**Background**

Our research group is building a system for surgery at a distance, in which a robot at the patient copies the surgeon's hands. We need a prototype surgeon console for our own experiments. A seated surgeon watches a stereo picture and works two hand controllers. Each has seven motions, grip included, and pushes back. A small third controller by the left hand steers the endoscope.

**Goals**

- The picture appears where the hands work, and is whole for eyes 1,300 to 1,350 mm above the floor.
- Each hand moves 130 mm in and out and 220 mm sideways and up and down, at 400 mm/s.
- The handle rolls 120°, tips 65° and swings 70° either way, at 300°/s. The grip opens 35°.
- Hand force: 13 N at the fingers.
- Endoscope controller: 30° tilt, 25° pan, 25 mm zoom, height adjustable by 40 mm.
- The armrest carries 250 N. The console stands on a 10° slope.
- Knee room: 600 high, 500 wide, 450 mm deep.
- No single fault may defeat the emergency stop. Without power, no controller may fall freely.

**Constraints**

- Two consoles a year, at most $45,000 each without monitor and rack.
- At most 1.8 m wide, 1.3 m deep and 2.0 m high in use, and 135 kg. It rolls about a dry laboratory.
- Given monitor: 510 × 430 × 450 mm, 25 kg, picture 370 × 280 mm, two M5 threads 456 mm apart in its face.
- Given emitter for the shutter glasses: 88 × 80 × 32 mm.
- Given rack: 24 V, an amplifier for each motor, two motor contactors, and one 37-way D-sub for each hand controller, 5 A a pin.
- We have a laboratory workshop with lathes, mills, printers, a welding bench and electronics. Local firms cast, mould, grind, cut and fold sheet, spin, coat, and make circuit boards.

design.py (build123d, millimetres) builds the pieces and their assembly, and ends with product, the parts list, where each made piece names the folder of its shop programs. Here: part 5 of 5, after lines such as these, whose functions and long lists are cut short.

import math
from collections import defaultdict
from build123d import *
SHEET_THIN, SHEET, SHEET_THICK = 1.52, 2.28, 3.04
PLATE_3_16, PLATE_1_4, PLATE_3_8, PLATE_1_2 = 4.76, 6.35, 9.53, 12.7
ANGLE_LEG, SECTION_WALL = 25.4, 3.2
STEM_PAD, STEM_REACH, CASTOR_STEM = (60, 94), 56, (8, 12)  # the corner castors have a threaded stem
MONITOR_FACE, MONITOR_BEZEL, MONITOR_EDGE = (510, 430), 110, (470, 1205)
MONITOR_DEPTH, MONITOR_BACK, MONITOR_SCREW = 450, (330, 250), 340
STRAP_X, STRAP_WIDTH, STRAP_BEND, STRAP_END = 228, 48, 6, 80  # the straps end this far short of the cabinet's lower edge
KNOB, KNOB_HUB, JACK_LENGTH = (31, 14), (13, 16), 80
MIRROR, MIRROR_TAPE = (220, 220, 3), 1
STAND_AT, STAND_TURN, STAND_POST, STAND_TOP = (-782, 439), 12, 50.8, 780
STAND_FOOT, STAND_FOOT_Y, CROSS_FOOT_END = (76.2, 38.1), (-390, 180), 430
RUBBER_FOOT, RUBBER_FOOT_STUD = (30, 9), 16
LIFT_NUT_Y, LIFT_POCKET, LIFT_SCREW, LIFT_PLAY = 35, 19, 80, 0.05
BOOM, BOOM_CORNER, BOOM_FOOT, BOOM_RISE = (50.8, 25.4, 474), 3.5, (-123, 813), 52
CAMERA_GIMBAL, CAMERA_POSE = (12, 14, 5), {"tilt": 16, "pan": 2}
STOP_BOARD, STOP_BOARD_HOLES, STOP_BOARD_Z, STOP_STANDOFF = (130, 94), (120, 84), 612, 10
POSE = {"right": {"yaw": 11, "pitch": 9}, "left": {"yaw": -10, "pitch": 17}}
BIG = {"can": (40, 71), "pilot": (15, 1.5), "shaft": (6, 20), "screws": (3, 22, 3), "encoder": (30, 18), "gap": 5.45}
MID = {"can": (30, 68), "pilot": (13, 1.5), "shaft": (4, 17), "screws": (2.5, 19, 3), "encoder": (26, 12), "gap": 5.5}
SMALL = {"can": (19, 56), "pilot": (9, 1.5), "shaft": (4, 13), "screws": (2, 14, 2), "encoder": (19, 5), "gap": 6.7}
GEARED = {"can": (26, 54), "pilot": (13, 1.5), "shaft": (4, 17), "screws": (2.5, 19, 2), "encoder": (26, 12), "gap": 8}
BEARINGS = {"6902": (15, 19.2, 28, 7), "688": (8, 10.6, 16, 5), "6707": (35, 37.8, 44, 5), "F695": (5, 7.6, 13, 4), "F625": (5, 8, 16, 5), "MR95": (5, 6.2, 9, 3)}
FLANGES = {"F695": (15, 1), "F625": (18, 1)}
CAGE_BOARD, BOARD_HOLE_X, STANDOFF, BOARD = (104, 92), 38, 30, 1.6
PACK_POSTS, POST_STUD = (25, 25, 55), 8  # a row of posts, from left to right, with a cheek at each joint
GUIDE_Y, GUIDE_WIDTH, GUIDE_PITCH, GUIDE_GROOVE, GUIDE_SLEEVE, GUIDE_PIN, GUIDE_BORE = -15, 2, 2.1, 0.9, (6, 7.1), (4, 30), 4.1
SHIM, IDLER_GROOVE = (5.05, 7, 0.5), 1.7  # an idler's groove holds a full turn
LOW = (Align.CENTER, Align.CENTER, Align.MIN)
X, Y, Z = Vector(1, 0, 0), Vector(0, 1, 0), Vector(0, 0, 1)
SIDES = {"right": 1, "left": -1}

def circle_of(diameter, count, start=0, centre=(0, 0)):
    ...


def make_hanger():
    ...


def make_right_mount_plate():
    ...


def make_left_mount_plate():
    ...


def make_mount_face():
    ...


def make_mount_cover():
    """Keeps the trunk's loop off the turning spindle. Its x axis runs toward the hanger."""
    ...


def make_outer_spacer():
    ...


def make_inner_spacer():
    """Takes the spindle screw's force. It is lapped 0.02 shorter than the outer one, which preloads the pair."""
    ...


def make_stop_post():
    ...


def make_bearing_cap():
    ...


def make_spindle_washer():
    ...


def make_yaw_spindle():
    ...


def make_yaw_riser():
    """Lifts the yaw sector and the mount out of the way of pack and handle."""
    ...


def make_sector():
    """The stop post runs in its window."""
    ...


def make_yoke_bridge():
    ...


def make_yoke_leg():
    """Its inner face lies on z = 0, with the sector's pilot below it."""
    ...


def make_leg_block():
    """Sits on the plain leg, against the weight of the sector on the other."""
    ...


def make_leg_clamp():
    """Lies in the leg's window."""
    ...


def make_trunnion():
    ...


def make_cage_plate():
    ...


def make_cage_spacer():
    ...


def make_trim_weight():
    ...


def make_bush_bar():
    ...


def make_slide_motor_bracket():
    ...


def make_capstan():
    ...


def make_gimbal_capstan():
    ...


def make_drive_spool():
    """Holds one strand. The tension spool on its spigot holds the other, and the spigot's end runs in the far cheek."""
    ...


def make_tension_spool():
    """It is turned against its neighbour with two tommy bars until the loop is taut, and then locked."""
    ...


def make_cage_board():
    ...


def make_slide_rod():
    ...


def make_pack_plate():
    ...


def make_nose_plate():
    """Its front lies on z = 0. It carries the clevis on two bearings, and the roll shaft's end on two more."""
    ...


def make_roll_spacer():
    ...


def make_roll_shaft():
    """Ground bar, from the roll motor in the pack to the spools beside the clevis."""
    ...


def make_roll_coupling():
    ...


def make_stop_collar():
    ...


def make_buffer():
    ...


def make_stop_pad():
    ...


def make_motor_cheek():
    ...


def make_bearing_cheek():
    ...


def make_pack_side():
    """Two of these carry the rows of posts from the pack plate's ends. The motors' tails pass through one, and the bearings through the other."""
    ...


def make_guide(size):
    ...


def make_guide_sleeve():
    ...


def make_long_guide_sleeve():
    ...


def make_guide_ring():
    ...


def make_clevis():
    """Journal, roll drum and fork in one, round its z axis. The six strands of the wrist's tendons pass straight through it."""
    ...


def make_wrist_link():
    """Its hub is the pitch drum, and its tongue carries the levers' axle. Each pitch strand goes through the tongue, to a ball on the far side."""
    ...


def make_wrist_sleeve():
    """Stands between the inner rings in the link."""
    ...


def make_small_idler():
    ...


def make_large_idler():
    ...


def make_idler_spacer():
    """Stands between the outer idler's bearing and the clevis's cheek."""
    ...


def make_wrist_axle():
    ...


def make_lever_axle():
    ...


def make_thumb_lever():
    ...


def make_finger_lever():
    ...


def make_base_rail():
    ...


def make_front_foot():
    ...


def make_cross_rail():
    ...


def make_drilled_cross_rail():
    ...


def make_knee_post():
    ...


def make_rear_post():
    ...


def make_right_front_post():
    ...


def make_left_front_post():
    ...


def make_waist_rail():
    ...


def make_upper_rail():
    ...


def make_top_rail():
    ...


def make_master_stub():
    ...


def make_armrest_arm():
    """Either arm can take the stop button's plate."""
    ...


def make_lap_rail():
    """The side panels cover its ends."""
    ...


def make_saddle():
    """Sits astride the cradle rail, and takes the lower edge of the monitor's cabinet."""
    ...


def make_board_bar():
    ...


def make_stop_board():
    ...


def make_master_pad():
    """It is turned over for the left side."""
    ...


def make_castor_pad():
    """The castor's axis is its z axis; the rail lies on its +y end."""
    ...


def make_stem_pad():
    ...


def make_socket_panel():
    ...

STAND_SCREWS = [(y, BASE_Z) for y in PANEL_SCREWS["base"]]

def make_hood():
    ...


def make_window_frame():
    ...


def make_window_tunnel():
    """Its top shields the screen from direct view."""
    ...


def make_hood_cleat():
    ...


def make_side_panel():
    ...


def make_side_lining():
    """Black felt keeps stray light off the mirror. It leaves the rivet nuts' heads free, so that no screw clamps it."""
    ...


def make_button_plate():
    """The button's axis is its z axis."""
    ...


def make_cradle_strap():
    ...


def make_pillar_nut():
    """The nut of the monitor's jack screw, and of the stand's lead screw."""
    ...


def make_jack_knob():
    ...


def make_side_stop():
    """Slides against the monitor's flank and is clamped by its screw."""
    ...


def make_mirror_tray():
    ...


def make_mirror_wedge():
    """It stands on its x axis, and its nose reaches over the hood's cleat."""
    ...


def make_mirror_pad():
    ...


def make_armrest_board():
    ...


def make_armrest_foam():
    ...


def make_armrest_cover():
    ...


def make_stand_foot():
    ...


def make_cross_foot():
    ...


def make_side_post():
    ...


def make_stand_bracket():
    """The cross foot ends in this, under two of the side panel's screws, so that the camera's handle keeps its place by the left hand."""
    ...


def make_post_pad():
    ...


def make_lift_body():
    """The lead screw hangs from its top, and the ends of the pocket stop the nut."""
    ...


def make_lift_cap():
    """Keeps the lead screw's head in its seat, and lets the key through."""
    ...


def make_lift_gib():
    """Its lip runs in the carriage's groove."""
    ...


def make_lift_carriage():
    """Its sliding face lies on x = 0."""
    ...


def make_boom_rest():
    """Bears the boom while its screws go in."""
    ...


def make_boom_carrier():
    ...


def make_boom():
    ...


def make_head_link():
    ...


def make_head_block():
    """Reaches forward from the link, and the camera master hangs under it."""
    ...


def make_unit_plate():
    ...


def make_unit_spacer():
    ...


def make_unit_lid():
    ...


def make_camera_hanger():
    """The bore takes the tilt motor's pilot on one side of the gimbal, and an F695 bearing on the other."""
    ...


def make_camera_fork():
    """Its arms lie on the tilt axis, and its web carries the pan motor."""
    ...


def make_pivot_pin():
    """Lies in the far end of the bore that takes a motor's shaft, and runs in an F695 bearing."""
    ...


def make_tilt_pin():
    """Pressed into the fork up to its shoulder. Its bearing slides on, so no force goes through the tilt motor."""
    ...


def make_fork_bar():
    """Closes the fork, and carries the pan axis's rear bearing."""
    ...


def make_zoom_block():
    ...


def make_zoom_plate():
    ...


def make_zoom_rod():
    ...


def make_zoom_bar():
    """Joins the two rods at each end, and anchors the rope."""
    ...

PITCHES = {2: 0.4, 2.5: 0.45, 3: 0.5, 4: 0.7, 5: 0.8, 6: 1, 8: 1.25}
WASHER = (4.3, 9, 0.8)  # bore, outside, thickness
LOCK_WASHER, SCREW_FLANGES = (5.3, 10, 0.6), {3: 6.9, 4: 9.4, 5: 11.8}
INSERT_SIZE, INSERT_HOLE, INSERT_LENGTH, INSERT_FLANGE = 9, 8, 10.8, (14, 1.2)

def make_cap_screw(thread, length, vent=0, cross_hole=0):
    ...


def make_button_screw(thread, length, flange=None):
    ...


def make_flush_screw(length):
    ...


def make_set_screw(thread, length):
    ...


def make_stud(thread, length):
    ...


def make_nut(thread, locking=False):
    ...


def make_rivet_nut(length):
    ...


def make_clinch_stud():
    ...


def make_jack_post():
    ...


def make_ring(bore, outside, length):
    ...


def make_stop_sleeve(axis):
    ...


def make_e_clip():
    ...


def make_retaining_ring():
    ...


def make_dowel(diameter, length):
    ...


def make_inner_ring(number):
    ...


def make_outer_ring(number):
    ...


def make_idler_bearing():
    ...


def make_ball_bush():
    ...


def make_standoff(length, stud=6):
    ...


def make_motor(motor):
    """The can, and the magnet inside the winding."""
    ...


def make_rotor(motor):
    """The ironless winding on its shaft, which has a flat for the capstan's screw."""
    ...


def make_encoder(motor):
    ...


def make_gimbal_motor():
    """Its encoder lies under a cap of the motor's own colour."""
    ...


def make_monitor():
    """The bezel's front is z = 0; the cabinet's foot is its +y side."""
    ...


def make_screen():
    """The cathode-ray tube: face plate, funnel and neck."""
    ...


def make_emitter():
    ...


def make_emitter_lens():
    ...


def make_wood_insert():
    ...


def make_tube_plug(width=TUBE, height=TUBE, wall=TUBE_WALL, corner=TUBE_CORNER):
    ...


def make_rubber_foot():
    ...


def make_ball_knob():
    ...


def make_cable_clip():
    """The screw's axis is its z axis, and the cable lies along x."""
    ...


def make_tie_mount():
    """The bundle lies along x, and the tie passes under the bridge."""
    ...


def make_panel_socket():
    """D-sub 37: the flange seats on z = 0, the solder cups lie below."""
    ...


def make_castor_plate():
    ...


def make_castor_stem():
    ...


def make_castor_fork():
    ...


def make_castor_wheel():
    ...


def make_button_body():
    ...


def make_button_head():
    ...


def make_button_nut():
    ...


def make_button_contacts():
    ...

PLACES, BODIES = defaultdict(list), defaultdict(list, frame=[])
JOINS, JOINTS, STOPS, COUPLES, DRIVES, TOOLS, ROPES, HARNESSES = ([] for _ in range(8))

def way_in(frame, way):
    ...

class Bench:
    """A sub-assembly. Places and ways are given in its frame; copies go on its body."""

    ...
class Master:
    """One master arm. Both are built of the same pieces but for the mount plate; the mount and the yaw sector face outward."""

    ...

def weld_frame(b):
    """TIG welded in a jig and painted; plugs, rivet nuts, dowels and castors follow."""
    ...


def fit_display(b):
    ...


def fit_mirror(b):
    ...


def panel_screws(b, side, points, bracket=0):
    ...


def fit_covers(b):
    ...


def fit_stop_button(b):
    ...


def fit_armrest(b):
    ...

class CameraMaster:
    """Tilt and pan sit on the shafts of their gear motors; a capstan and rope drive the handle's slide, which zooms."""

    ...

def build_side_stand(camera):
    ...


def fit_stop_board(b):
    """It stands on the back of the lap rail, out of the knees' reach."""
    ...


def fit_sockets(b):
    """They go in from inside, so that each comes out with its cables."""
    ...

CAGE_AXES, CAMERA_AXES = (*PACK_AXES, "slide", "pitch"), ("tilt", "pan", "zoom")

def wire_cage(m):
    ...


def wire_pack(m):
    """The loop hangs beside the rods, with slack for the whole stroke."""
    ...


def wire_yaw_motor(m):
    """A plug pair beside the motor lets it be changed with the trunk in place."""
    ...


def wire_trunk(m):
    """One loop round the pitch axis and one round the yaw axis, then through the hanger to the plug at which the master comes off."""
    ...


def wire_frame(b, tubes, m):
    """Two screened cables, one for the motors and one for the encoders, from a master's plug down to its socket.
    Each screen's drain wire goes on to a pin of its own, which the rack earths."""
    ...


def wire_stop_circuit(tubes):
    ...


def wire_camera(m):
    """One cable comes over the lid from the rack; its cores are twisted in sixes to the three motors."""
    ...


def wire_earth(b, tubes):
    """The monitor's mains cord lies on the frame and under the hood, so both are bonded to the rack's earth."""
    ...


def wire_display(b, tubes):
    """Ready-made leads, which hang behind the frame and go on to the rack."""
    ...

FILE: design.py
# ---------------------------------------------------------------- the product

MOTOR_NAMES = {
    "Gimbal": "coreless DC motor 40 x 71, 24 V, 185 mN m at 1.35 A, suppressed, with 500-line encoder and line driver",
    "Slide": "coreless DC motor 30 x 68, 24 V, 86 mN m at 1.3 A, suppressed, with 500-line encoder",
    "Wrist": "coreless DC gear motor 19 mm, 24 V, 44:1 on ball bearings, 400 mN m at 0.65 A, suppressed, with 256-line encoder",
    "Camera": "coreless DC gear motor 26 mm, 24 V, 44:1 on ball bearings, 700 mN m at 0.65 A, suppressed, with 256-line encoder and line driver",
    "Zoom": "coreless DC gear motor 26 mm, 24 V, 4.4:1 on ball bearings, 80 mN m at 0.65 A, suppressed, with 256-line encoder and line driver",
}
MONITOR_NAME = "20 inch picture-tube monitor, 120 Hz, 115 V 130 W"
EMITTER_NAME = "infrared emitter for shutter glasses, 12 V 1 W"
CASTOR_NAME = "braked plate castor, nylon wheel 50 x 20, 70 high, 50 kg"
STEM_CASTOR_NAME = "braked castor with an M8 x 12 stem and thread lock, nylon wheel 50 x 20, 70 high, 50 kg"
BUTTON_NAME = "latching mushroom emergency stop button for a 22 mm hole, 2 self-monitoring NC that open if they part from it, 24 V 2 A"
INSERT_THREAD = {"male": True, "d": INSERT_SIZE, "pitch": -2.5, "from": [0, 0, 0], "to": [0, 0, -INSERT_LENGTH]}


def thread(male, size, z0, z1, centre=(0, 0)):
    return {"male": male, "d": size, "pitch": PITCHES[size], "from": [*centre, z0], "to": [*centre, z1]}


def motor_threads(motor):
    size, circle, count = motor["screws"]
    return [thread(False, size, 0, -5, p) for p in circle_of(circle, count)]


def unit(name, material, finish, grams, threads=None):
    return {"bought": name, "material": material, "finish": finish, "grams": grams, **({"threads": threads} if threads else {})}


def dowel(diameter, length):
    return unit(f"hardened dowel pin {diameter} m6 x {length}, steel, ISO 8734", "hardened steel, 60 HRC", "ground steel", round(0.00617 * diameter ** 2 * length, 2))


def flanged_screw(size, length, grams):
    return unit(f"stainless flanged button head screw M{size} x {length}, ISO 7380-2", "stainless steel", "stainless steel", grams, [thread(True, size, 0, -length)])


def standoff(metal, length, stud, grams):
    return unit(f"{metal} standoff M3 x {length}, stud {stud} long, hexagon 5.5", metal, metal, grams, [thread(True, 3, 0, -stud), thread(False, 3, length, length - 8)])


def bearing_ring(number, grams):
    bore, _, outside, width = BEARINGS[number]
    return unit(f"shielded {'flanged ' * (number in FLANGES)}ball bearing {number}, {bore} x {outside} x {width}", "bearing steel", "ground steel", grams)


def copies(piece, shape):
    return [place * shape for place in PLACES[piece]]


def both_hands(seconds, yaw, pitch, slide, roll, wrist_pitch, wrist_yaw, grip, camera):
    move = {f"camera {axis}": value - CAMERA_POSE.get(axis, 0) for axis, value in zip(CAMERA_AXES, camera)}
    for hand, side in SIDES.items():
        values = {"yaw": side * yaw - POSE[hand]["yaw"], "pitch": pitch - POSE[hand]["pitch"], "slide": slide, "roll": side * roll,
                  "wrist pitch": wrist_pitch, "wrist yaw": side * wrist_yaw, "grip": grip}
        move.update({f"{hand} {axis}": value for axis, value in values.items()})
    return {"move": move, "seconds": seconds}


if __name__ == "__main__":
    console = Bench("console")
    frame_tubes = weld_frame(console)
    fit_sockets(console)
    fit_display(console)
    masters = [Master(hand) for hand in SIDES]
    for master in masters:
        master.hang_on(console)
        wire_cage(master)
        wire_pack(master)
        wire_yaw_motor(master)
        wire_trunk(master)
        wire_frame(console, frame_tubes, master)
    fit_mirror(console)
    wire_display(console, frame_tubes)
    fit_covers(console)
    wire_earth(console, frame_tubes)
    fit_stop_board(console)
    fit_armrest(console)
    fit_stop_button(console)
    wire_stop_circuit(frame_tubes)
    camera_master = CameraMaster()
    console.take(build_side_stand(camera_master), -X, 300)
    panel_screws(console, -1, STAND_SCREWS, SHEET_THICK)
    wire_camera(camera_master)

    assembly = Compound(children=[
        *copies("Base rail", make_base_rail()),  # Base rail
        *copies("Cross rail", make_cross_rail()),  # Cross rail
        *copies("Lap rail", make_lap_rail()),  # Lap rail
        *copies("Saddle", make_saddle()),  # Saddle
        *copies("Board bar", make_board_bar()),  # Board bar
        *copies("Drilled cross rail", make_drilled_cross_rail()),  # Drilled cross rail
        *copies("Knee post", make_knee_post()),  # Knee post
        *copies("Rear post", make_rear_post()),  # Rear post
        *copies("Right front post", make_right_front_post()),  # Right front post
        *copies("Left front post", make_left_front_post()),  # Left front post
        *copies("Waist rail", make_waist_rail()),  # Waist rail
        *copies("Upper rail", make_upper_rail()),  # Upper rail
        *copies("Top rail", make_top_rail()),  # Top rail
        *copies("Master stub", make_master_stub()),  # Master stub
        *copies("Armrest arm", make_armrest_arm()),  # Armrest arm
        *copies("Front foot", make_front_foot()),  # Front foot
        *copies("Stand foot", make_stand_foot()),  # Stand foot
        *copies("Side post", make_side_post()),  # Side post
        *copies("Cross foot", make_cross_foot()),  # Cross foot
        *copies("Post pad", make_post_pad()),  # Post pad
        *copies("Stand bracket", make_stand_bracket()),  # Stand bracket
        *copies("Master pad", make_master_pad()),  # Master pad
        *copies("Castor pad", make_castor_pad()),  # Castor pad
        *copies("Stem pad", make_stem_pad()),  # Stem pad
        *copies("Socket panel", make_socket_panel()),  # Socket panel
        *copies("Hood", make_hood()),  # Hood
        *copies("Window frame", make_window_frame()),  # Window frame
        *copies("Window tunnel", make_window_tunnel()),  # Window tunnel
        *copies("Hood cleat", make_hood_cleat()),  # Hood cleat
        *copies("Side panel", make_side_panel()),  # Side panel
        *copies("Side lining", make_side_lining()),  # Side lining
        *copies("Button plate", make_button_plate()),  # Button plate
        *copies("Cradle strap", make_cradle_strap()),  # Cradle strap
        *copies("Side stop", make_side_stop()),  # Side stop
        *copies("Pillar nut", make_pillar_nut()),  # Pillar nut
        *copies("Jack knob", make_jack_knob()),  # Jack knob
        *copies("Mirror tray", make_mirror_tray()),  # Mirror tray
        *copies("Mirror wedge", make_mirror_wedge()),  # Mirror wedge
        *copies("Mirror pad", make_mirror_pad()),  # Mirror pad
        *copies("Armrest board", make_armrest_board()),  # Armrest board
        *copies("Armrest foam", make_armrest_foam()),  # Armrest foam
        *copies("Armrest cover", make_armrest_cover()),  # Armrest cover
        *copies("Lift body", make_lift_body()),  # Lift body
        *copies("Lift cap", make_lift_cap()),  # Lift cap
        *copies("Lift gib", make_lift_gib()),  # Lift gib
        *copies("Lift carriage", make_lift_carriage()),  # Lift carriage
        *copies("Boom rest", make_boom_rest()),  # Boom rest
        *copies("Boom carrier", make_boom_carrier()),  # Boom carrier
        *copies("Boom", make_boom()),  # Boom
        *copies("Head link", make_head_link()),  # Head link
        *copies("Head block", make_head_block()),  # Head block
        *copies("Unit plate", make_unit_plate()),  # Unit plate
        *copies("Unit spacer", make_unit_spacer()),  # Unit spacer
        *copies("Unit lid", make_unit_lid()),  # Unit lid
        *copies("Camera hanger", make_camera_hanger()),  # Camera hanger
        *copies("Camera fork", make_camera_fork()),  # Camera fork
        *copies("Fork bar", make_fork_bar()),  # Fork bar
        *copies("Pivot pin", make_pivot_pin()),  # Pivot pin
        *copies("Tilt pin", make_tilt_pin()),  # Tilt pin
        *copies("Zoom block", make_zoom_block()),  # Zoom block
        *copies("Zoom plate", make_zoom_plate()),  # Zoom plate
        *copies("Zoom rod", make_zoom_rod()),  # Zoom rod
        *copies("Zoom bar", make_zoom_bar()),  # Zoom bar
        *copies("Stop board", make_stop_board()),  # Stop board
        *copies("Hanger", make_hanger()),  # Hanger
        *copies("Right mount plate", make_right_mount_plate()),  # Right mount plate
        *copies("Left mount plate", make_left_mount_plate()),  # Left mount plate
        *copies("Mount face", make_mount_face()),  # Mount face
        *copies("Mount cover", make_mount_cover()),  # Mount cover
        *copies("Outer spacer", make_outer_spacer()),  # Outer spacer
        *copies("Inner spacer", make_inner_spacer()),  # Inner spacer
        *copies("Stop post", make_stop_post()),  # Stop post
        *copies("Bearing cap", make_bearing_cap()),  # Bearing cap
        *copies("Spindle washer", make_spindle_washer()),  # Spindle washer
        *copies("Yaw spindle", make_yaw_spindle()),  # Yaw spindle
        *copies("Yaw riser", make_yaw_riser()),  # Yaw riser
        *copies("Sector", make_sector()),  # Sector
        *copies("Yoke bridge", make_yoke_bridge()),  # Yoke bridge
        *copies("Yoke leg", make_yoke_leg()),  # Yoke leg
        *copies("Leg block", make_leg_block()),  # Leg block
        *copies("Leg clamp", make_leg_clamp()),  # Leg clamp
        *copies("Trunnion", make_trunnion()),  # Trunnion
        *copies("Cage plate", make_cage_plate()),  # Cage plate
        *copies("Cage spacer", make_cage_spacer()),  # Cage spacer
        *copies("Trim weight", make_trim_weight()),  # Trim weight
        *copies("Bush bar", make_bush_bar()),  # Bush bar
        *copies("Slide motor bracket", make_slide_motor_bracket()),  # Slide motor bracket
        *copies("Capstan", make_capstan()),  # Capstan
        *copies("Gimbal capstan", make_gimbal_capstan()),  # Gimbal capstan
        *copies("Drive spool", make_drive_spool()),  # Drive spool
        *copies("Tension spool", make_tension_spool()),  # Tension spool
        *copies("Cage board", make_cage_board()),  # Cage board
        *copies("Slide rod", make_slide_rod()),  # Slide rod
        *copies("Pack plate", make_pack_plate()),  # Pack plate
        *copies("Nose plate", make_nose_plate()),  # Nose plate
        *copies("Roll spacer", make_roll_spacer()),  # Roll spacer
        *copies("Roll shaft", make_roll_shaft()),  # Roll shaft
        *copies("Roll coupling", make_roll_coupling()),  # Roll coupling
        *copies("Stop collar", make_stop_collar()),  # Stop collar
        *copies("Buffer", make_buffer()),  # Buffer
        *copies("Stop pad", make_stop_pad()),  # Stop pad
        *copies("Motor cheek", make_motor_cheek()),  # Motor cheek
        *copies("Bearing cheek", make_bearing_cheek()),  # Bearing cheek
        *copies("Pack side", make_pack_side()),  # Pack side
        *copies("Small guide", make_guide("Small")),  # Small guide
        *copies("Near thumb guide", make_guide("Near thumb")),  # Near thumb guide
        *copies("Far thumb guide", make_guide("Far thumb")),  # Far thumb guide
        *copies("Large guide", make_guide("Large")),  # Large guide
        *copies("Guide sleeve", make_guide_sleeve()),  # Guide sleeve
        *copies("Long guide sleeve", make_long_guide_sleeve()),  # Long guide sleeve
        *copies("Guide ring", make_guide_ring()),  # Guide ring
        *copies("Wrist sleeve", make_wrist_sleeve()),  # Wrist sleeve
        *copies("Clevis", make_clevis()),  # Clevis
        *copies("Wrist link", make_wrist_link()),  # Wrist link
        *copies("Small idler", make_small_idler()),  # Small idler
        *copies("Large idler", make_large_idler()),  # Large idler
        *copies("Idler spacer", make_idler_spacer()),  # Idler spacer
        *copies("Wrist axle", make_wrist_axle()),  # Wrist axle
        *copies("Lever axle", make_lever_axle()),  # Lever axle
        *copies("Thumb lever", make_thumb_lever()),  # Thumb lever
        *copies("Finger lever", make_finger_lever()),  # Finger lever
        *copies("Screw M2x6", make_cap_screw(2, 6)),  # Screw M2x6
        *copies("Screw M2.5x6", make_cap_screw(2.5, 6)),  # Screw M2.5x6
        *copies("Screw M3x8", make_cap_screw(3, 8)),  # Screw M3x8

        *copies("Screw M3x10", make_cap_screw(3, 10)),  # Screw M3x10
        *copies("Screw M3x12", make_cap_screw(3, 12)),  # Screw M3x12
        *copies("Screw M3x20", make_cap_screw(3, 20)),  # Screw M3x20
        *copies("Screw M3x25", make_cap_screw(3, 25)),  # Screw M3x25
        *copies("Screw M4x10", make_cap_screw(4, 10)),  # Screw M4x10
        *copies("Screw M4x12", make_cap_screw(4, 12)),  # Screw M4x12
        *copies("Screw M4x16", make_cap_screw(4, 16)),  # Screw M4x16
        *copies("Stop screw", make_cap_screw(4, 50)),  # Stop screw
        *copies("Screw M5x12, thread lock", make_cap_screw(5, 12)),  # Screw M5x12, thread lock
        *copies("Screw M5x16", make_cap_screw(5, 16)),  # Screw M5x16
        *copies("Screw M5x20", make_cap_screw(5, 20)),  # Screw M5x20
        *copies("Screw M5x25, thread lock", make_cap_screw(5, 25)),  # Screw M5x25, thread lock
        *copies("Screw M5x35", make_cap_screw(5, 35)),  # Screw M5x35
        *copies("Screw M6x12", make_cap_screw(6, 12)),  # Screw M6x12
        *copies("Screw M6x16", make_cap_screw(6, 16)),  # Screw M6x16
        *copies("Screw M6x16, thread lock", make_cap_screw(6, 16)),  # Screw M6x16, thread lock
        *copies("Screw M6x20", make_cap_screw(6, 20)),  # Screw M6x20
        *copies("Screw M6x25", make_cap_screw(6, 25)),  # Screw M6x25
        *copies("Screw M6x60", make_cap_screw(6, 60)),  # Screw M6x60
        *copies("Black screw M6x20", make_cap_screw(6, 20)),  # Black screw M6x20
        *copies("Button screw M3x8", make_button_screw(3, 8)),  # Button screw M3x8
        *copies("Flanged screw M5x10", make_button_screw(5, 10, SCREW_FLANGES[5])),  # Flanged screw M5x10
        *copies("Button screw M5x20", make_button_screw(5, 20)),  # Button screw M5x20
        *copies("Flanged screw M3x8", make_button_screw(3, 8, SCREW_FLANGES[3])),  # Flanged screw M3x8
        *copies("Flanged screw M4x12, thread lock", make_button_screw(4, 12, SCREW_FLANGES[4])),  # Flanged screw M4x12, thread lock
        *copies("Flanged screw M5x16", make_button_screw(5, 16, SCREW_FLANGES[5])),  # Flanged screw M5x16
        *copies("Flanged screw M5x30", make_button_screw(5, 30, SCREW_FLANGES[5])),  # Flanged screw M5x30
        *copies("Set screw M2.5x4, thread lock", make_set_screw(2.5, 4)),  # Set screw M2.5x4, thread lock
        *copies("Set screw M2.5x6, thread lock", make_set_screw(2.5, 6)),  # Set screw M2.5x6, thread lock
        *copies("Set screw M3x4, thread lock", make_set_screw(3, 4)),  # Set screw M3x4, thread lock
        *copies("Set screw M3x5, thread lock", make_set_screw(3, 5)),  # Set screw M3x5, thread lock
        *copies("Nut M3", make_nut(3)),  # Nut M3
        *copies("Nut M4", make_nut(4)),  # Nut M4
        *copies("Lock nut M3", make_nut(3, locking=True)),  # Lock nut M3
        *copies("Lock nut M4", make_nut(4, locking=True)),  # Lock nut M4
        *copies("Lock nut M6", make_nut(6, locking=True)),  # Lock nut M6
        *copies("Dowel 3x10", make_dowel(3, 10)),  # Dowel 3x10
        *copies("Dowel 3x16", make_dowel(3, 16)),  # Dowel 3x16
        *copies("Dowel 4x30", make_dowel(*GUIDE_PIN)),  # Dowel 4x30
        *copies("Dowel 5x20", make_dowel(5, 20)),  # Dowel 5x20
        *copies("Washer M4", make_ring(*WASHER)),  # Washer M4
        *copies("Bearing 6902 outer ring", make_outer_ring("6902")),  # Bearing 6902 outer ring
        *copies("Bearing 6902 inner ring", make_inner_ring("6902")),  # Bearing 6902 inner ring
        *copies("Bearing 688 outer ring", make_outer_ring("688")),  # Bearing 688 outer ring
        *copies("Bearing 688 inner ring", make_inner_ring("688")),  # Bearing 688 inner ring
        *copies("Bearing 6707 outer ring", make_outer_ring("6707")),  # Bearing 6707 outer ring
        *copies("Bearing 6707 inner ring", make_inner_ring("6707")),  # Bearing 6707 inner ring
        *copies("Bearing F695 outer ring", make_outer_ring("F695")),  # Bearing F695 outer ring
        *copies("Bearing F695 inner ring", make_inner_ring("F695")),  # Bearing F695 inner ring
        *copies("Bearing F625 outer ring", make_outer_ring("F625")),  # Bearing F625 outer ring
        *copies("Bearing F625 inner ring", make_inner_ring("F625")),  # Bearing F625 inner ring
        *copies("Bearing MR95", make_idler_bearing()),  # Bearing MR95
        *copies("Gimbal motor", make_gimbal_motor()),  # Gimbal motor
        *copies("Gimbal rotor", make_rotor(BIG)),  # Gimbal rotor
        *copies("Slide motor", make_motor(MID)),  # Slide motor
        *copies("Slide rotor", make_rotor(MID)),  # Slide rotor
        *copies("Slide encoder", make_encoder(MID)),  # Slide encoder
        *copies("Wrist motor", make_motor(SMALL)),  # Wrist motor
        *copies("Wrist rotor", make_rotor(SMALL)),  # Wrist rotor
        *copies("Wrist encoder", make_encoder(SMALL)),  # Wrist encoder
        *copies("Camera motor", make_motor(GEARED)),  # Camera motor
        *copies("Camera rotor", make_rotor(GEARED)),  # Camera rotor
        *copies("Camera encoder", make_encoder(GEARED)),  # Camera encoder
        *copies("Zoom motor", make_motor(GEARED)),  # Zoom motor
        *copies("Zoom rotor", make_rotor(GEARED)),  # Zoom rotor
        *copies("Zoom encoder", make_encoder(GEARED)),  # Zoom encoder
        *copies("Flush screw M4x12", make_flush_screw(12)),  # Flush screw M4x12
        *copies("Lock washer", make_ring(*LOCK_WASHER)),  # Lock washer
        *copies("E-clip", make_e_clip()),  # E-clip
        *copies("Retaining ring", make_retaining_ring()),  # Retaining ring
        *copies("Shim ring", make_ring(*SHIM)),  # Shim ring
        *copies("Rivet nut", make_rivet_nut(13)),  # Rivet nut
        *copies("Long rivet nut", make_rivet_nut(15.5)),  # Long rivet nut
        *copies("Jack post", make_jack_post()),  # Jack post
        *copies("Vented screw", make_cap_screw(3, 12, vent=1)),  # Vented screw
        *copies("Tension screw", make_cap_screw(3, 12, cross_hole=0.8)),  # Tension screw
        *copies("Lead screw", make_cap_screw(6, LIFT_SCREW)),  # Lead screw
        *copies("Jack stud", make_stud(6, JACK_LENGTH)),  # Jack stud
        *copies("Earth stud", make_clinch_stud()),  # Earth stud
        *copies("Standoff", make_standoff(STANDOFF)),  # Standoff
        *copies("Short standoff", make_standoff(STOP_STANDOFF)),  # Short standoff
        *copies("Pack post", make_standoff(PACK_POSTS[0], POST_STUD)),  # Pack post
        *copies("Long pack post", make_standoff(PACK_POSTS[2], POST_STUD)),  # Long pack post
        *copies("Ball bush", make_ball_bush()),  # Ball bush
        *copies("Stop sleeve", make_stop_sleeve("yaw")),  # Stop sleeve
        *copies("Pitch stop sleeve", make_stop_sleeve("pitch")),  # Pitch stop sleeve
        *copies("Wood insert", make_wood_insert()),  # Wood insert
        *copies("Tie mount", make_tie_mount()),  # Tie mount
        *copies("Cable clip", make_cable_clip()),  # Cable clip
        *copies("Ball knob", make_ball_knob()),  # Ball knob
        *copies("Tube plug", make_tube_plug()),  # Tube plug
        *copies("Post plug", make_tube_plug(STAND_POST, STAND_POST)),  # Post plug
        *copies("Foot plug", make_tube_plug(*STAND_FOOT)),  # Foot plug
        *copies("Rubber foot", make_rubber_foot()),  # Rubber foot
        *copies("Boom plug", make_tube_plug(*BOOM[:2], SECTION_WALL, BOOM_CORNER)),  # Boom plug
        *copies("Panel socket", make_panel_socket()),  # Panel socket
        *copies("Mirror", Box(*MIRROR, align=LOW)),  # Mirror
        *copies("Monitor", make_monitor()),  # Monitor
        *copies("Monitor screen", make_screen()),  # Monitor screen
        *copies("Emitter", make_emitter()),  # Emitter
        *copies("Emitter window", make_emitter_lens()),  # Emitter window
        *copies("Castor plate", make_castor_plate()),  # Castor plate
        *copies("Castor fork", make_castor_fork()),  # Castor fork
        *copies("Castor wheel", make_castor_wheel()),  # Castor wheel
        *copies("Stem castor head", make_castor_stem()),  # Stem castor head
        *copies("Stem castor fork", make_castor_fork()),  # Stem castor fork
        *copies("Stem castor wheel", make_castor_wheel()),  # Stem castor wheel
        *copies("Stop button body", make_button_body()),  # Stop button body
        *copies("Stop button head", make_button_head()),  # Stop button head
        *copies("Stop button nut", make_button_nut()),  # Stop button nut
        *copies("Stop button contacts", make_button_contacts()),  # Stop button contacts
    ])

    product = {
        "name": "Prototype surgeon console with two master manipulators",
        "yearly": 2,
        "pieces": {
            "Base rail": {"folder": "base_rail", "material": "mild steel S235", "finish": "black paint"},
            "Cross rail": {"folder": "cross_rail", "material": "mild steel S235", "finish": "black paint"},
            "Lap rail": {"folder": "lap_rail", "material": "mild steel S235", "finish": "black paint"},
            "Saddle": {"folder": "saddle", "material": "mild steel S235", "finish": "black paint"},
            "Board bar": {"folder": "board_bar", "material": "mild steel S235", "finish": "black paint"},
            "Drilled cross rail": {"folder": "drilled_cross_rail", "material": "mild steel S235", "finish": "black paint"},
            "Knee post": {"folder": "knee_post", "material": "mild steel S235", "finish": "black paint"},
            "Rear post": {"folder": "rear_post", "material": "mild steel S235", "finish": "black paint"},
            "Right front post": {"folder": "right_front_post", "material": "mild steel S235", "finish": "black paint"},
            "Left front post": {"folder": "left_front_post", "material": "mild steel S235", "finish": "black paint"},
            "Waist rail": {"folder": "waist_rail", "material": "mild steel S235", "finish": "black paint"},
            "Upper rail": {"folder": "upper_rail", "material": "mild steel S235", "finish": "black paint"},
            "Top rail": {"folder": "top_rail", "material": "mild steel S235", "finish": "black paint"},
            "Master stub": {"folder": "master_stub", "material": "mild steel S235", "finish": "black paint"},
            "Armrest arm": {"folder": "armrest_arm", "material": "mild steel S235", "finish": "black paint"},
            "Front foot": {"folder": "front_foot", "material": "mild steel S235", "finish": "black paint"},
            "Stand foot": {"folder": "stand_foot", "material": "mild steel S235", "finish": "black paint"},
            "Side post": {"folder": "side_post", "material": "mild steel S235", "finish": "black paint"},
            "Cross foot": {"folder": "cross_foot", "material": "mild steel S235", "finish": "black paint"},
            "Post pad": {"folder": "post_pad", "material": "mild steel S235", "finish": "black paint"},
            "Stand bracket": {"folder": "stand_bracket", "material": "mild steel S235", "finish": "black paint"},
            "Master pad": {"folder": "master_pad", "material": "mild steel S235", "finish": "black paint"},
            "Castor pad": {"folder": "castor_pad", "material": "mild steel S235", "finish": "black paint"},
            "Stem pad": {"folder": "stem_pad", "material": "mild steel S235", "finish": "black paint"},
            "Socket panel": {"folder": "socket_panel", "material": "mild steel S235", "finish": "black paint"},
            "Hood": {"folder": "hood", "material": "aluminium 5052-H32", "finish": "#f1ecd9 paint"},
            "Window frame": {"folder": "window_frame", "material": "aluminium 5052-H32", "finish": "black paint"},
            "Window tunnel": {"folder": "window_tunnel", "material": "aluminium 5052-H32", "finish": "black paint"},
            "Hood cleat": {"folder": "hood_cleat", "material": "aluminium 6063-T6", "finish": "#f1ecd9 paint"},
            "Side panel": {"folder": "side_panel", "material": "plywood", "finish": "#f1ecd9 paint"},
            "Side lining": {"folder": "side_lining", "material": "felt", "finish": "black felt"},
            "Button plate": {"folder": "button_plate", "material": "mild steel S235", "finish": "yellow paint"},
            "Cradle strap": {"folder": "cradle_strap", "material": "aluminium 5052-H32", "finish": "aluminium"},
            "Side stop": {"folder": "side_stop", "material": "aluminium 6061-T6", "finish": "aluminium"},
            "Pillar nut": {"folder": "pillar_nut", "material": "brass C360", "finish": "brass"},
            "Jack knob": {"folder": "jack_knob", "material": "brass C360", "finish": "brass"},
            "Mirror tray": {"folder": "mirror_tray", "material": "aluminium 5052-H32", "finish": "black paint"},
            "Mirror wedge": {"folder": "mirror_wedge", "material": "aluminium 6061-T6", "finish": "black anodised"},
            "Mirror pad": {"folder": "mirror_pad", "material": "foam", "finish": "black foam"},
            "Armrest board": {"folder": "armrest_board", "material": "plywood", "finish": "plywood"},
            "Armrest foam": {"folder": "armrest_foam", "material": "foam", "finish": "grey foam"},
            "Armrest cover": {"folder": "armrest_cover", "material": "leather", "finish": "black plastic"},
            "Lift body": {"folder": "lift_body", "material": "aluminium 6061-T6", "finish": "aluminium"},
            "Lift cap": {"folder": "lift_cap", "material": "aluminium 6061-T6", "finish": "aluminium"},
            "Lift gib": {"folder": "lift_gib", "material": "aluminium 6061-T6", "finish": "aluminium"},
            "Lift carriage": {"folder": "lift_carriage", "material": "aluminium 6061-T6", "finish": "black anodised"},
            "Boom rest": {"folder": "boom_rest", "material": "aluminium 6061-T6", "finish": "aluminium"},
            "Boom carrier": {"folder": "boom_carrier", "material": "aluminium 6061-T6", "finish": "black anodised"},
            "Boom": {"folder": "boom", "material": "aluminium 6063-T6", "finish": "black anodised"},
            "Head link": {"folder": "head_link", "material": "aluminium 6061-T6", "finish": "black anodised"},
            "Head block": {"folder": "head_block", "material": "aluminium 6061-T6", "finish": "black anodised"},
            "Unit plate": {"folder": "unit_plate", "material": "aluminium 6061-T6", "finish": "aluminium"},
            "Unit spacer": {"folder": "unit_spacer", "material": "aluminium 6061-T6", "finish": "aluminium"},
            "Unit lid": {"folder": "unit_lid", "material": "aluminium 6061-T6", "finish": "#6f7546 paint"},
            "Camera hanger": {"folder": "camera_hanger", "material": "aluminium 5052-H32", "finish": "aluminium"},
            "Camera fork": {"folder": "camera_fork", "material": "aluminium 6061-T6", "finish": "aluminium"},
            "Fork bar": {"folder": "fork_bar", "material": "aluminium 6061-T6", "finish": "aluminium"},
            "Pivot pin": {"folder": "pivot_pin", "material": "stainless steel 303", "finish": "stainless steel"},
            "Tilt pin": {"folder": "tilt_pin", "material": "stainless steel 303", "finish": "stainless steel"},
            "Zoom block": {"folder": "zoom_block", "material": "aluminium 6061-T6", "finish": "aluminium"},
            "Zoom plate": {"folder": "zoom_plate", "material": "aluminium 6061-T6", "finish": "aluminium"},
            "Zoom rod": {"folder": "zoom_rod", "material": "hardened shaft steel", "finish": "ground steel"},
            "Zoom bar": {"folder": "zoom_bar", "material": "aluminium 6061-T6", "finish": "aluminium"},
            "Stop board": {"folder": "stop_board", "material": "FR4", "finish": "green"},
            "Hanger": {"folder": "hanger", "material": "aluminium 6061-T6", "finish": "black anodised"},
            "Right mount plate": {"folder": "right_mount_plate", "material": "aluminium 6061-T6", "finish": "black anodised"},
            "Left mount plate": {"folder": "left_mount_plate", "material": "aluminium 6061-T6", "finish": "black anodised"},
            "Mount face": {"folder": "mount_face", "material": "aluminium 6061-T6", "finish": "black anodised"},
            "Mount cover": {"folder": "mount_cover", "material": "aluminium 5052-H32", "finish": "black anodised"},
            "Outer spacer": {"folder": "outer_spacer", "material": "aluminium 6061-T6", "finish": "aluminium"},
            "Inner spacer": {"folder": "inner_spacer", "material": "aluminium 6061-T6", "finish": "aluminium"},
            "Stop post": {"folder": "stop_post", "material": "stainless steel 303", "finish": "stainless steel"},
            "Bearing cap": {"folder": "bearing_cap", "material": "aluminium 6061-T6", "finish": "black anodised"},
            "Spindle washer": {"folder": "spindle_washer", "material": "stainless steel 303", "finish": "stainless steel"},
            "Yaw spindle": {"folder": "yaw_spindle", "material": "stainless steel 303", "finish": "stainless steel"},
            "Yaw riser": {"folder": "yaw_riser", "material": "aluminium 6061-T6", "finish": "black anodised"},
            "Sector": {"folder": "sector", "material": "aluminium 6061-T6", "finish": "black anodised"},
            "Yoke bridge": {"folder": "yoke_bridge", "material": "aluminium 6061-T6", "finish": "black anodised"},
            "Yoke leg": {"folder": "yoke_leg", "material": "aluminium 6061-T6", "finish": "black anodised"},
            "Leg block": {"folder": "leg_block", "material": "aluminium 6061-T6", "finish": "black anodised"},
            "Leg clamp": {"folder": "leg_clamp", "material": "aluminium 6061-T6", "finish": "black anodised"},
            "Trunnion": {"folder": "trunnion", "material": "stainless steel 303", "finish": "stainless steel"},
            "Cage plate": {"folder": "cage_plate", "material": "aluminium 6061-T6", "finish": "aluminium"},
            "Cage spacer": {"folder": "cage_spacer", "material": "aluminium 6061-T6", "finish": "aluminium"},
            "Trim weight": {"folder": "trim_weight", "material": "brass C360", "finish": "black paint"},
            "Bush bar": {"folder": "bush_bar", "material": "aluminium 6061-T6", "finish": "black anodised"},
            "Slide motor bracket": {"folder": "slide_motor_bracket", "material": "aluminium 6063-T6", "finish": "aluminium"},
            "Capstan": {"folder": "capstan", "material": "aluminium 6061-T6", "finish": "aluminium"},
            "Gimbal capstan": {"folder": "gimbal_capstan", "material": "aluminium 7075-T6", "finish": "aluminium"},
            "Drive spool": {"folder": "drive_spool", "material": "aluminium 7075-T6", "finish": "aluminium"},
            "Tension spool": {"folder": "tension_spool", "material": "aluminium 7075-T6", "finish": "aluminium"},
            "Cage board": {"folder": "cage_board", "material": "FR4", "finish": "black"},
            "Slide rod": {"folder": "slide_rod", "material": "hardened shaft steel", "finish": "ground steel"},
            "Pack plate": {"folder": "pack_plate", "material": "aluminium 6061-T6", "finish": "black anodised"},
            "Nose plate": {"folder": "nose_plate", "material": "aluminium 6061-T6", "finish": "black anodised"},
            "Roll spacer": {"folder": "roll_spacer", "material": "aluminium 6061-T6", "finish": "aluminium"},
            "Roll shaft": {"folder": "roll_shaft", "material": "stainless steel 303", "finish": "stainless steel"},
            "Roll coupling": {"folder": "roll_coupling", "material": "aluminium 7075-T6", "finish": "aluminium"},
            "Stop collar": {"folder": "stop_collar", "material": "aluminium 6061-T6", "finish": "black anodised"},
            "Buffer": {"folder": "buffer", "material": "rubber", "finish": "black rubber"},
            "Stop pad": {"folder": "stop_pad", "material": "rubber", "finish": "black rubber"},
            "Motor cheek": {"folder": "motor_cheek", "material": "aluminium 6061-T6", "finish": "aluminium"},
            "Bearing cheek": {"folder": "bearing_cheek", "material": "aluminium 6061-T6", "finish": "aluminium"},
            "Pack side": {"folder": "pack_side", "material": "aluminium 6061-T6", "finish": "aluminium"},
            "Small guide": {"folder": "small_guide", "material": "acetal (POM)", "finish": "white plastic"},
            "Near thumb guide": {"folder": "near_thumb_guide", "material": "acetal (POM)", "finish": "white plastic"},
            "Far thumb guide": {"folder": "far_thumb_guide", "material": "acetal (POM)", "finish": "white plastic"},
            "Large guide": {"folder": "large_guide", "material": "acetal (POM)", "finish": "white plastic"},
            "Guide sleeve": {"folder": "guide_sleeve", "material": "aluminium 6061-T6", "finish": "aluminium"},
            "Long guide sleeve": {"folder": "long_guide_sleeve", "material": "aluminium 6061-T6", "finish": "aluminium"},
            "Guide ring": {"folder": "guide_ring", "material": "aluminium 6061-T6", "finish": "aluminium"},
            "Wrist sleeve": {"folder": "wrist_sleeve", "material": "aluminium 6061-T6", "finish": "aluminium"},
            "Clevis": {"folder": "clevis", "material": "aluminium 6061-T6", "finish": "aluminium"},
            "Wrist link": {"folder": "wrist_link", "material": "aluminium 7075-T6", "finish": "aluminium"},
            "Small idler": {"folder": "small_idler", "material": "aluminium 7075-T6", "finish": "aluminium"},
            "Large idler": {"folder": "large_idler", "material": "aluminium 7075-T6", "finish": "aluminium"},
            "Idler spacer": {"folder": "idler_spacer", "material": "aluminium 6061-T6", "finish": "aluminium"},
            "Wrist axle": {"folder": "wrist_axle", "material": "hardened shaft steel", "finish": "ground steel"},
            "Lever axle": {"folder": "lever_axle", "material": "hardened shaft steel", "finish": "ground steel"},
            "Thumb lever": {"folder": "thumb_lever", "material": "aluminium 7075-T6", "finish": "aluminium"},
            "Finger lever": {"folder": "finger_lever", "material": "aluminium 7075-T6", "finish": "aluminium"},
            "Screw M2x6": {"bought": "ISO4762 M2x6", "finish": "stainless steel"},
            "Screw M2.5x6": {"bought": "ISO4762 M2.5x6", "finish": "stainless steel"},
            "Screw M3x8": {"bought": "ISO4762 M3x8", "finish": "stainless steel"},
            "Screw M3x10": {"bought": "ISO4762 M3x10", "finish": "stainless steel"},
            "Screw M3x12": {"bought": "ISO4762 M3x12", "finish": "stainless steel"},
            "Screw M3x20": {"bought": "ISO4762 M3x20", "finish": "stainless steel"},
            "Screw M3x25": {"bought": "ISO4762 M3x25", "finish": "stainless steel"},
            "Screw M4x10": {"bought": "ISO4762 M4x10", "finish": "stainless steel"},
            "Screw M4x12": {"bought": "ISO4762 M4x12", "finish": "stainless steel"},
            "Screw M4x16": {"bought": "ISO4762 M4x16", "finish": "stainless steel"},
            "Stop screw": {"bought": "ISO4762 M4x50", "finish": "stainless steel"},
            "Screw M5x12, thread lock": {"bought": "ISO4762 M5x12", "finish": "stainless steel"},
            "Screw M5x16": {"bought": "ISO4762 M5x16", "finish": "stainless steel"},
            "Screw M5x20": {"bought": "ISO4762 M5x20", "finish": "stainless steel"},
            "Screw M5x25, thread lock": {"bought": "ISO4762 M5x25", "finish": "stainless steel"},
            "Screw M5x35": {"bought": "ISO4762 M5x35", "finish": "stainless steel"},
            "Screw M6x12": {"bought": "ISO4762 M6x12", "finish": "stainless steel"},
            "Screw M6x16": {"bought": "ISO4762 M6x16", "finish": "stainless steel"},
            "Screw M6x16, thread lock": {"bought": "ISO4762 M6x16", "finish": "stainless steel"},
            "Screw M6x20": {"bought": "ISO4762 M6x20", "finish": "stainless steel"},
            "Screw M6x25": {"bought": "ISO4762 M6x25", "finish": "stainless steel"},
            "Screw M6x60": {"bought": "ISO4762 M6x60", "finish": "stainless steel"},
            "Black screw M6x20": {"bought": "ISO4762 M6x20", "finish": "blackened steel"},
            "Button screw M3x8": {"bought": "ISO7380 M3x8", "finish": "stainless steel"},
            "Flanged screw M5x10": flanged_screw(5, 10, 2.5),
            "Button screw M5x20": {"bought": "ISO7380 M5x20", "finish": "stainless steel"},
            "Flanged screw M3x8": flanged_screw(3, 8, 0.6),
            "Flanged screw M4x12, thread lock": flanged_screw(4, 12, 1.7),
            "Flanged screw M5x16": flanged_screw(5, 16, 3.2),
            "Flanged screw M5x30": flanged_screw(5, 30, 4.9),
            "Set screw M2.5x4, thread lock": {"bought": "ISO4026 M2.5x4"},
            "Set screw M2.5x6, thread lock": {"bought": "ISO4026 M2.5x6"},
            "Set screw M3x4, thread lock": {"bought": "ISO4026 M3x4"},
            "Set screw M3x5, thread lock": {"bought": "ISO4026 M3x5"},
            "Nut M3": {"bought": "ISO4032 M3"},
            "Nut M4": {"bought": "ISO4032 M4"},
            "Lock nut M3": {"bought": "ISO10511 M3"},
            "Lock nut M4": {"bought": "ISO10511 M4"},
            "Lock nut M6": {"bought": "ISO7040 M6"},
            "Dowel 3x10": dowel(3, 10),
            "Dowel 3x16": dowel(3, 16),
            "Dowel 4x30": dowel(*GUIDE_PIN),
            "Dowel 5x20": dowel(5, 20),
            "Washer M4": {"bought": "ISO7089 M4"},
            "Bearing 6902 outer ring": {"bought": "BEARING 6902"},
            "Bearing 6902 inner ring": {"bought": "BEARING 6902"},
            "Bearing 688 outer ring": {"bought": "BEARING 688"},
            "Bearing 688 inner ring": {"bought": "BEARING 688"},
            "Bearing 6707 outer ring": bearing_ring("6707", 9),
            "Bearing 6707 inner ring": bearing_ring("6707", 6),
            "Bearing F695 outer ring": bearing_ring("F695", 2),
            "Bearing F695 inner ring": bearing_ring("F695", 0.8),
            "Bearing F625 outer ring": bearing_ring("F625", 3.9),
            "Bearing F625 inner ring": bearing_ring("F625", 1.2),
            "Bearing MR95": bearing_ring("MR95", 0.6),
            "Gimbal motor": unit(MOTOR_NAMES["Gimbal"], "steel", "black paint", 395, motor_threads(BIG)),
            "Gimbal rotor": unit(MOTOR_NAMES["Gimbal"], "steel", "ground steel", 105),
            "Slide motor": unit(MOTOR_NAMES["Slide"], "steel", "aluminium", 205, motor_threads(MID)),
            "Slide rotor": unit(MOTOR_NAMES["Slide"], "steel", "ground steel", 55),
            "Slide encoder": unit(MOTOR_NAMES["Slide"], "pa6", "#b9d2df plastic", 12),
            "Wrist motor": unit(MOTOR_NAMES["Wrist"], "steel", "aluminium", 78, motor_threads(SMALL)),
            "Wrist rotor": unit(MOTOR_NAMES["Wrist"], "steel", "ground steel", 12),
            "Wrist encoder": unit(MOTOR_NAMES["Wrist"], "pa6", "#b9d2df plastic", 4),
            "Camera motor": unit(MOTOR_NAMES["Camera"], "steel", "aluminium", 135, motor_threads(GEARED)),
            "Camera rotor": unit(MOTOR_NAMES["Camera"], "steel", "ground steel", 25),
            "Camera encoder": unit(MOTOR_NAMES["Camera"], "pa6", "#b9d2df plastic", 12),
            "Zoom motor": unit(MOTOR_NAMES["Zoom"], "steel", "aluminium", 115, motor_threads(GEARED)),
            "Zoom rotor": unit(MOTOR_NAMES["Zoom"], "steel", "ground steel", 25),
            "Zoom encoder": unit(MOTOR_NAMES["Zoom"], "pa6", "#b9d2df plastic", 12),
            "Flush screw M4x12": {"bought": "ISO10642 M4x12", "finish": "stainless steel"},
            "Lock washer": unit("serrated lock washer M5, DIN 6798 A", "zinc steel", "zinc steel", 0.3),
            "E-clip": {"bought": "DIN6799 4"},
            "Retaining ring": {**unit("light spiral retaining ring for a 35 shaft, groove 33.9 x 0.7", "spring steel", "stainless steel", 1.4), "flexible": True},
            "Shim ring": unit("stainless shim 5 x 7 x 0.5", "stainless steel", "stainless steel", 0.07),
            "Rivet nut": unit("knurled steel blind rivet nut M5 x 13, flat head, grip 0.5 to 3", "zinc steel", "zinc steel", 2, [thread(False, 5, -6.5, -12)]),
            "Long rivet nut": unit("knurled steel blind rivet nut M5 x 15.5, flat head, grip 3 to 5.5", "zinc steel", "zinc steel", 2.2, [thread(False, 5, -9, -14.5)]),
            "Jack post": unit("D-sub jack post M3, 4 + 8, nickel-plated brass", "brass", "nickel", 1, [thread(True, 3, 0, -8), thread(False, 3, 4, 0.8)]),
            "Vented screw": unit("vented hexagon socket cap screw M3 x 12", "stainless steel", "stainless steel", 0.9, [thread(True, 3, 0, -12)]),
            "Tension screw": unit("hexagon socket cap screw M3 x 12 with a wire hole under the head", "stainless steel", "stainless steel", 1, [thread(True, 3, 0, -12)]),
            "Lead screw": unit("fully threaded stainless hexagon socket cap screw M6 x 80", "stainless steel", "stainless steel", 16, [thread(True, 6, 0, -LIFT_SCREW)]),
            "Jack stud": unit("stainless threaded stud M6 x 80, DIN 976", "stainless steel", "stainless steel", 14, [thread(True, 6, 0, -JACK_LENGTH)]),
            "Earth stud": {"bought": "STUD M4x12"},
            "Standoff": standoff("brass", STANDOFF, 6, 6.5),
            "Short standoff": standoff("brass", STOP_STANDOFF, 6, 2),
            "Pack post": standoff("aluminium", PACK_POSTS[0], POST_STUD, 1.8),
            "Long pack post": standoff("aluminium", PACK_POSTS[2], POST_STUD, 3.9),
            "Ball bush": unit("linear ball bush 5 x 10 x 15, standard, 167 N", "bearing steel", "ground steel", 4),
            "Stop sleeve": unit("rubber sleeve 8 x 14 x 8, 90 Shore A", "rubber", "black rubber", 1),
            "Pitch stop sleeve": unit("rubber sleeve 8 x 20 x 8, 90 Shore A", "rubber", "black rubber", 2.6),
            "Wood insert": unit("threaded insert for wood M6 x 12, hexagon socket 6, flanged", "zinc alloy", "zinc", 2.1, [thread(False, 6, -INSERT_LENGTH, INSERT_FLANGE[1]), INSERT_THREAD]),
            "Tie mount": unit("self-adhesive cable tie mount 19 x 19", "pa6", "white plastic", 1),
            "Cable clip": unit("nylon P-clip for a 13 mm cable, hole M5", "pa6", "black plastic", 2),
            "Ball knob": unit("aluminium ball knob 16, M4, DIN 319", "aluminium", "aluminium", 5.5, [thread(False, 4, 0, 7.5)]),
            "Tube plug": unit("ribbed end plug for square tube 38.1", "HDPE", "black plastic", 6),
            "Post plug": unit("ribbed end plug for square tube 50.8", "HDPE", "black plastic", 10),
            "Foot plug": unit("ribbed end plug for tube 76.2 x 38.1", "HDPE", "black plastic", 12),
            "Rubber foot": unit("rubber foot 30 x 9 on a steel disc, with an M5 x 16 stud", "rubber", "black rubber", 16, [thread(True, 5, 0, -RUBBER_FOOT_STUD)]),
            "Boom plug": unit("ribbed end plug for tube 50.8 x 25.4", "HDPE", "black plastic", 6),
            "Panel socket": unit("D-sub 37 panel socket with solder cups, 5 A a pin", "zinc steel", "zinc steel", 18),
            "Mirror": unit("front-coated mirror 220 x 220 x 3", "glass", "blackened steel", 363),
            "Monitor": unit(MONITOR_NAME, "ABS", "#deddd6 plastic", 13000, [thread(False, 5, 0, 14, (x, MONITOR_FACE[1] / 2 - MONITOR_SCREW)) for x in (-STRAP_X, STRAP_X)]),
            "Monitor screen": unit(MONITOR_NAME, "glass", "dark grey paint", 12000),
            "Emitter": unit(EMITTER_NAME, "ABS", "#dcd9cf plastic", 110),
            "Emitter window": unit(EMITTER_NAME, "acrylic", "#6a2410 plastic", 2),
            "Castor plate": unit(CASTOR_NAME, "zinc steel", "zinc steel", 86),
            "Castor fork": unit(CASTOR_NAME, "zinc steel", "zinc steel", 137),
            "Castor wheel": unit(CASTOR_NAME, "pa6", "grey", 26),
            "Stem castor head": unit(STEM_CASTOR_NAME, "zinc steel", "zinc steel", 50, [thread(True, CASTOR_STEM[0], 0, CASTOR_STEM[1])]),
            "Stem castor fork": unit(STEM_CASTOR_NAME, "zinc steel", "zinc steel", 137),
            "Stem castor wheel": unit(STEM_CASTOR_NAME, "pa6", "grey", 26),
            "Stop button body": unit(BUTTON_NAME, "pa6", "black plastic", 14, [{"male": True, "d": 22, "pitch": 1.5, "from": [0, 0, -13], "to": [0, 0, -0.5]}]),
            "Stop button head": unit(BUTTON_NAME, "pa6", "red plastic", 14),
            "Stop button nut": unit(BUTTON_NAME, "pa6", "grey plastic", 4, [{"male": False, "d": 22, "pitch": 1.5, "from": [0, 0, -PLATE_3_16 - 6], "to": [0, 0, -PLATE_3_16]}]),
            "Stop button contacts": unit(BUTTON_NAME, "pa6", "grey plastic", 28),
        },
        "bodies": dict(BODIES),
        "joins": JOINS,
        "joints": sorted(JOINTS, key=lambda joint: joint["name"].endswith("rotor")),
        "stops": STOPS,
        "couples": COUPLES,
        "drives": DRIVES,
        "tools": TOOLS,
        # Rails, all from the rack behind its isolating transformer:
        #   24 V motors, 25 A fuse, through two contactors in series to 17 amplifiers, each limited to its motor's peak, and after some seconds to its rated current;
        #   5 V logic, 1 A for each master; 24 V stop circuit with both contactors' coils, 1 A; 115 V monitor, 1.2 A, with its own fuse and earth.
        # Each master's D-sub 37, through its two frame cables and its trunk, carries seven amplifier pairs, seven encoders' A and B lines, the 5 V, two grounds and RUN:
        #   yaw (1.35 A rated, 2.7 peak): its plug pair, then the trunk, the motor's pair by way of the cage board; its encoder drives the line itself;
        #   pitch (1.35 A, 2.7 peak) and slide (1.3 A, 2 peak): their leads to the cage board, then the trunk;
        #   roll motor and the three wrist motors (0.65 A, 0.9 peak): the pack loop to the cage board, then the trunk.
        # The cage board buffers the other twelve encoder lines. There are no brakes or fans.
        # The camera master's three motors (0.65 A, 0.9 peak) and their encoders, which drive their own lines, have six cores each in the camera cable, straight from the rack.
        # Either of the stop button's two contacts drops a force-guided relay on the stop board, which opens both contactors, each by its own core of the stop cable;
        # the watchdog's contacts are in series. Reset acts when its button is let go, and only if both relays and both contactors have dropped.
        # Once the motor rail is gone the rack lets go of RUN, and the cage board's relays short the yaw, pitch and slide motors, so that an arm which is let go drifts onto its rubber stops.
        "cables": ROPES,
        "harnesses": HARNESSES,
        "order": console.steps,  # the ropes are wound and tensioned before each master goes on its pad, and have no step
        "show": [
            both_hands(1.3, 35, -12, 60, 0, 0, 0, 20, (4, -12, 0)),
            both_hands(1, 32, -24, 140, -70, -40, 25, -20, (-8, -12, 14)),
            both_hands(1.2, 30, -18, 110, 80, 45, -30, -20, (-8, 12, 14)),
            both_hands(1.1, 16, -32, 30, 20, 20, 55, -20, (10, 14, -14)),
            both_hands(1, 62, -8, 0, 0, -20, -20, 20, (22, 0, -14)),
            {"move": {drive["joint"]: 0 for drive in DRIVES}, "seconds": 1.2},
        ],
        "carries": [{"on": ["Armrest board-1"], "newtons": 250}],
        "spec": {
            "grams": 108000,
            "volts": 24,
            "loads": [{"on": tool["on"], "newtons": 13, "way": way, "at": tool["at"]} for tool, master in zip(TOOLS, masters) for way in ([0, 0, -1], way_in(master.cage, -Y))],
        },
    }
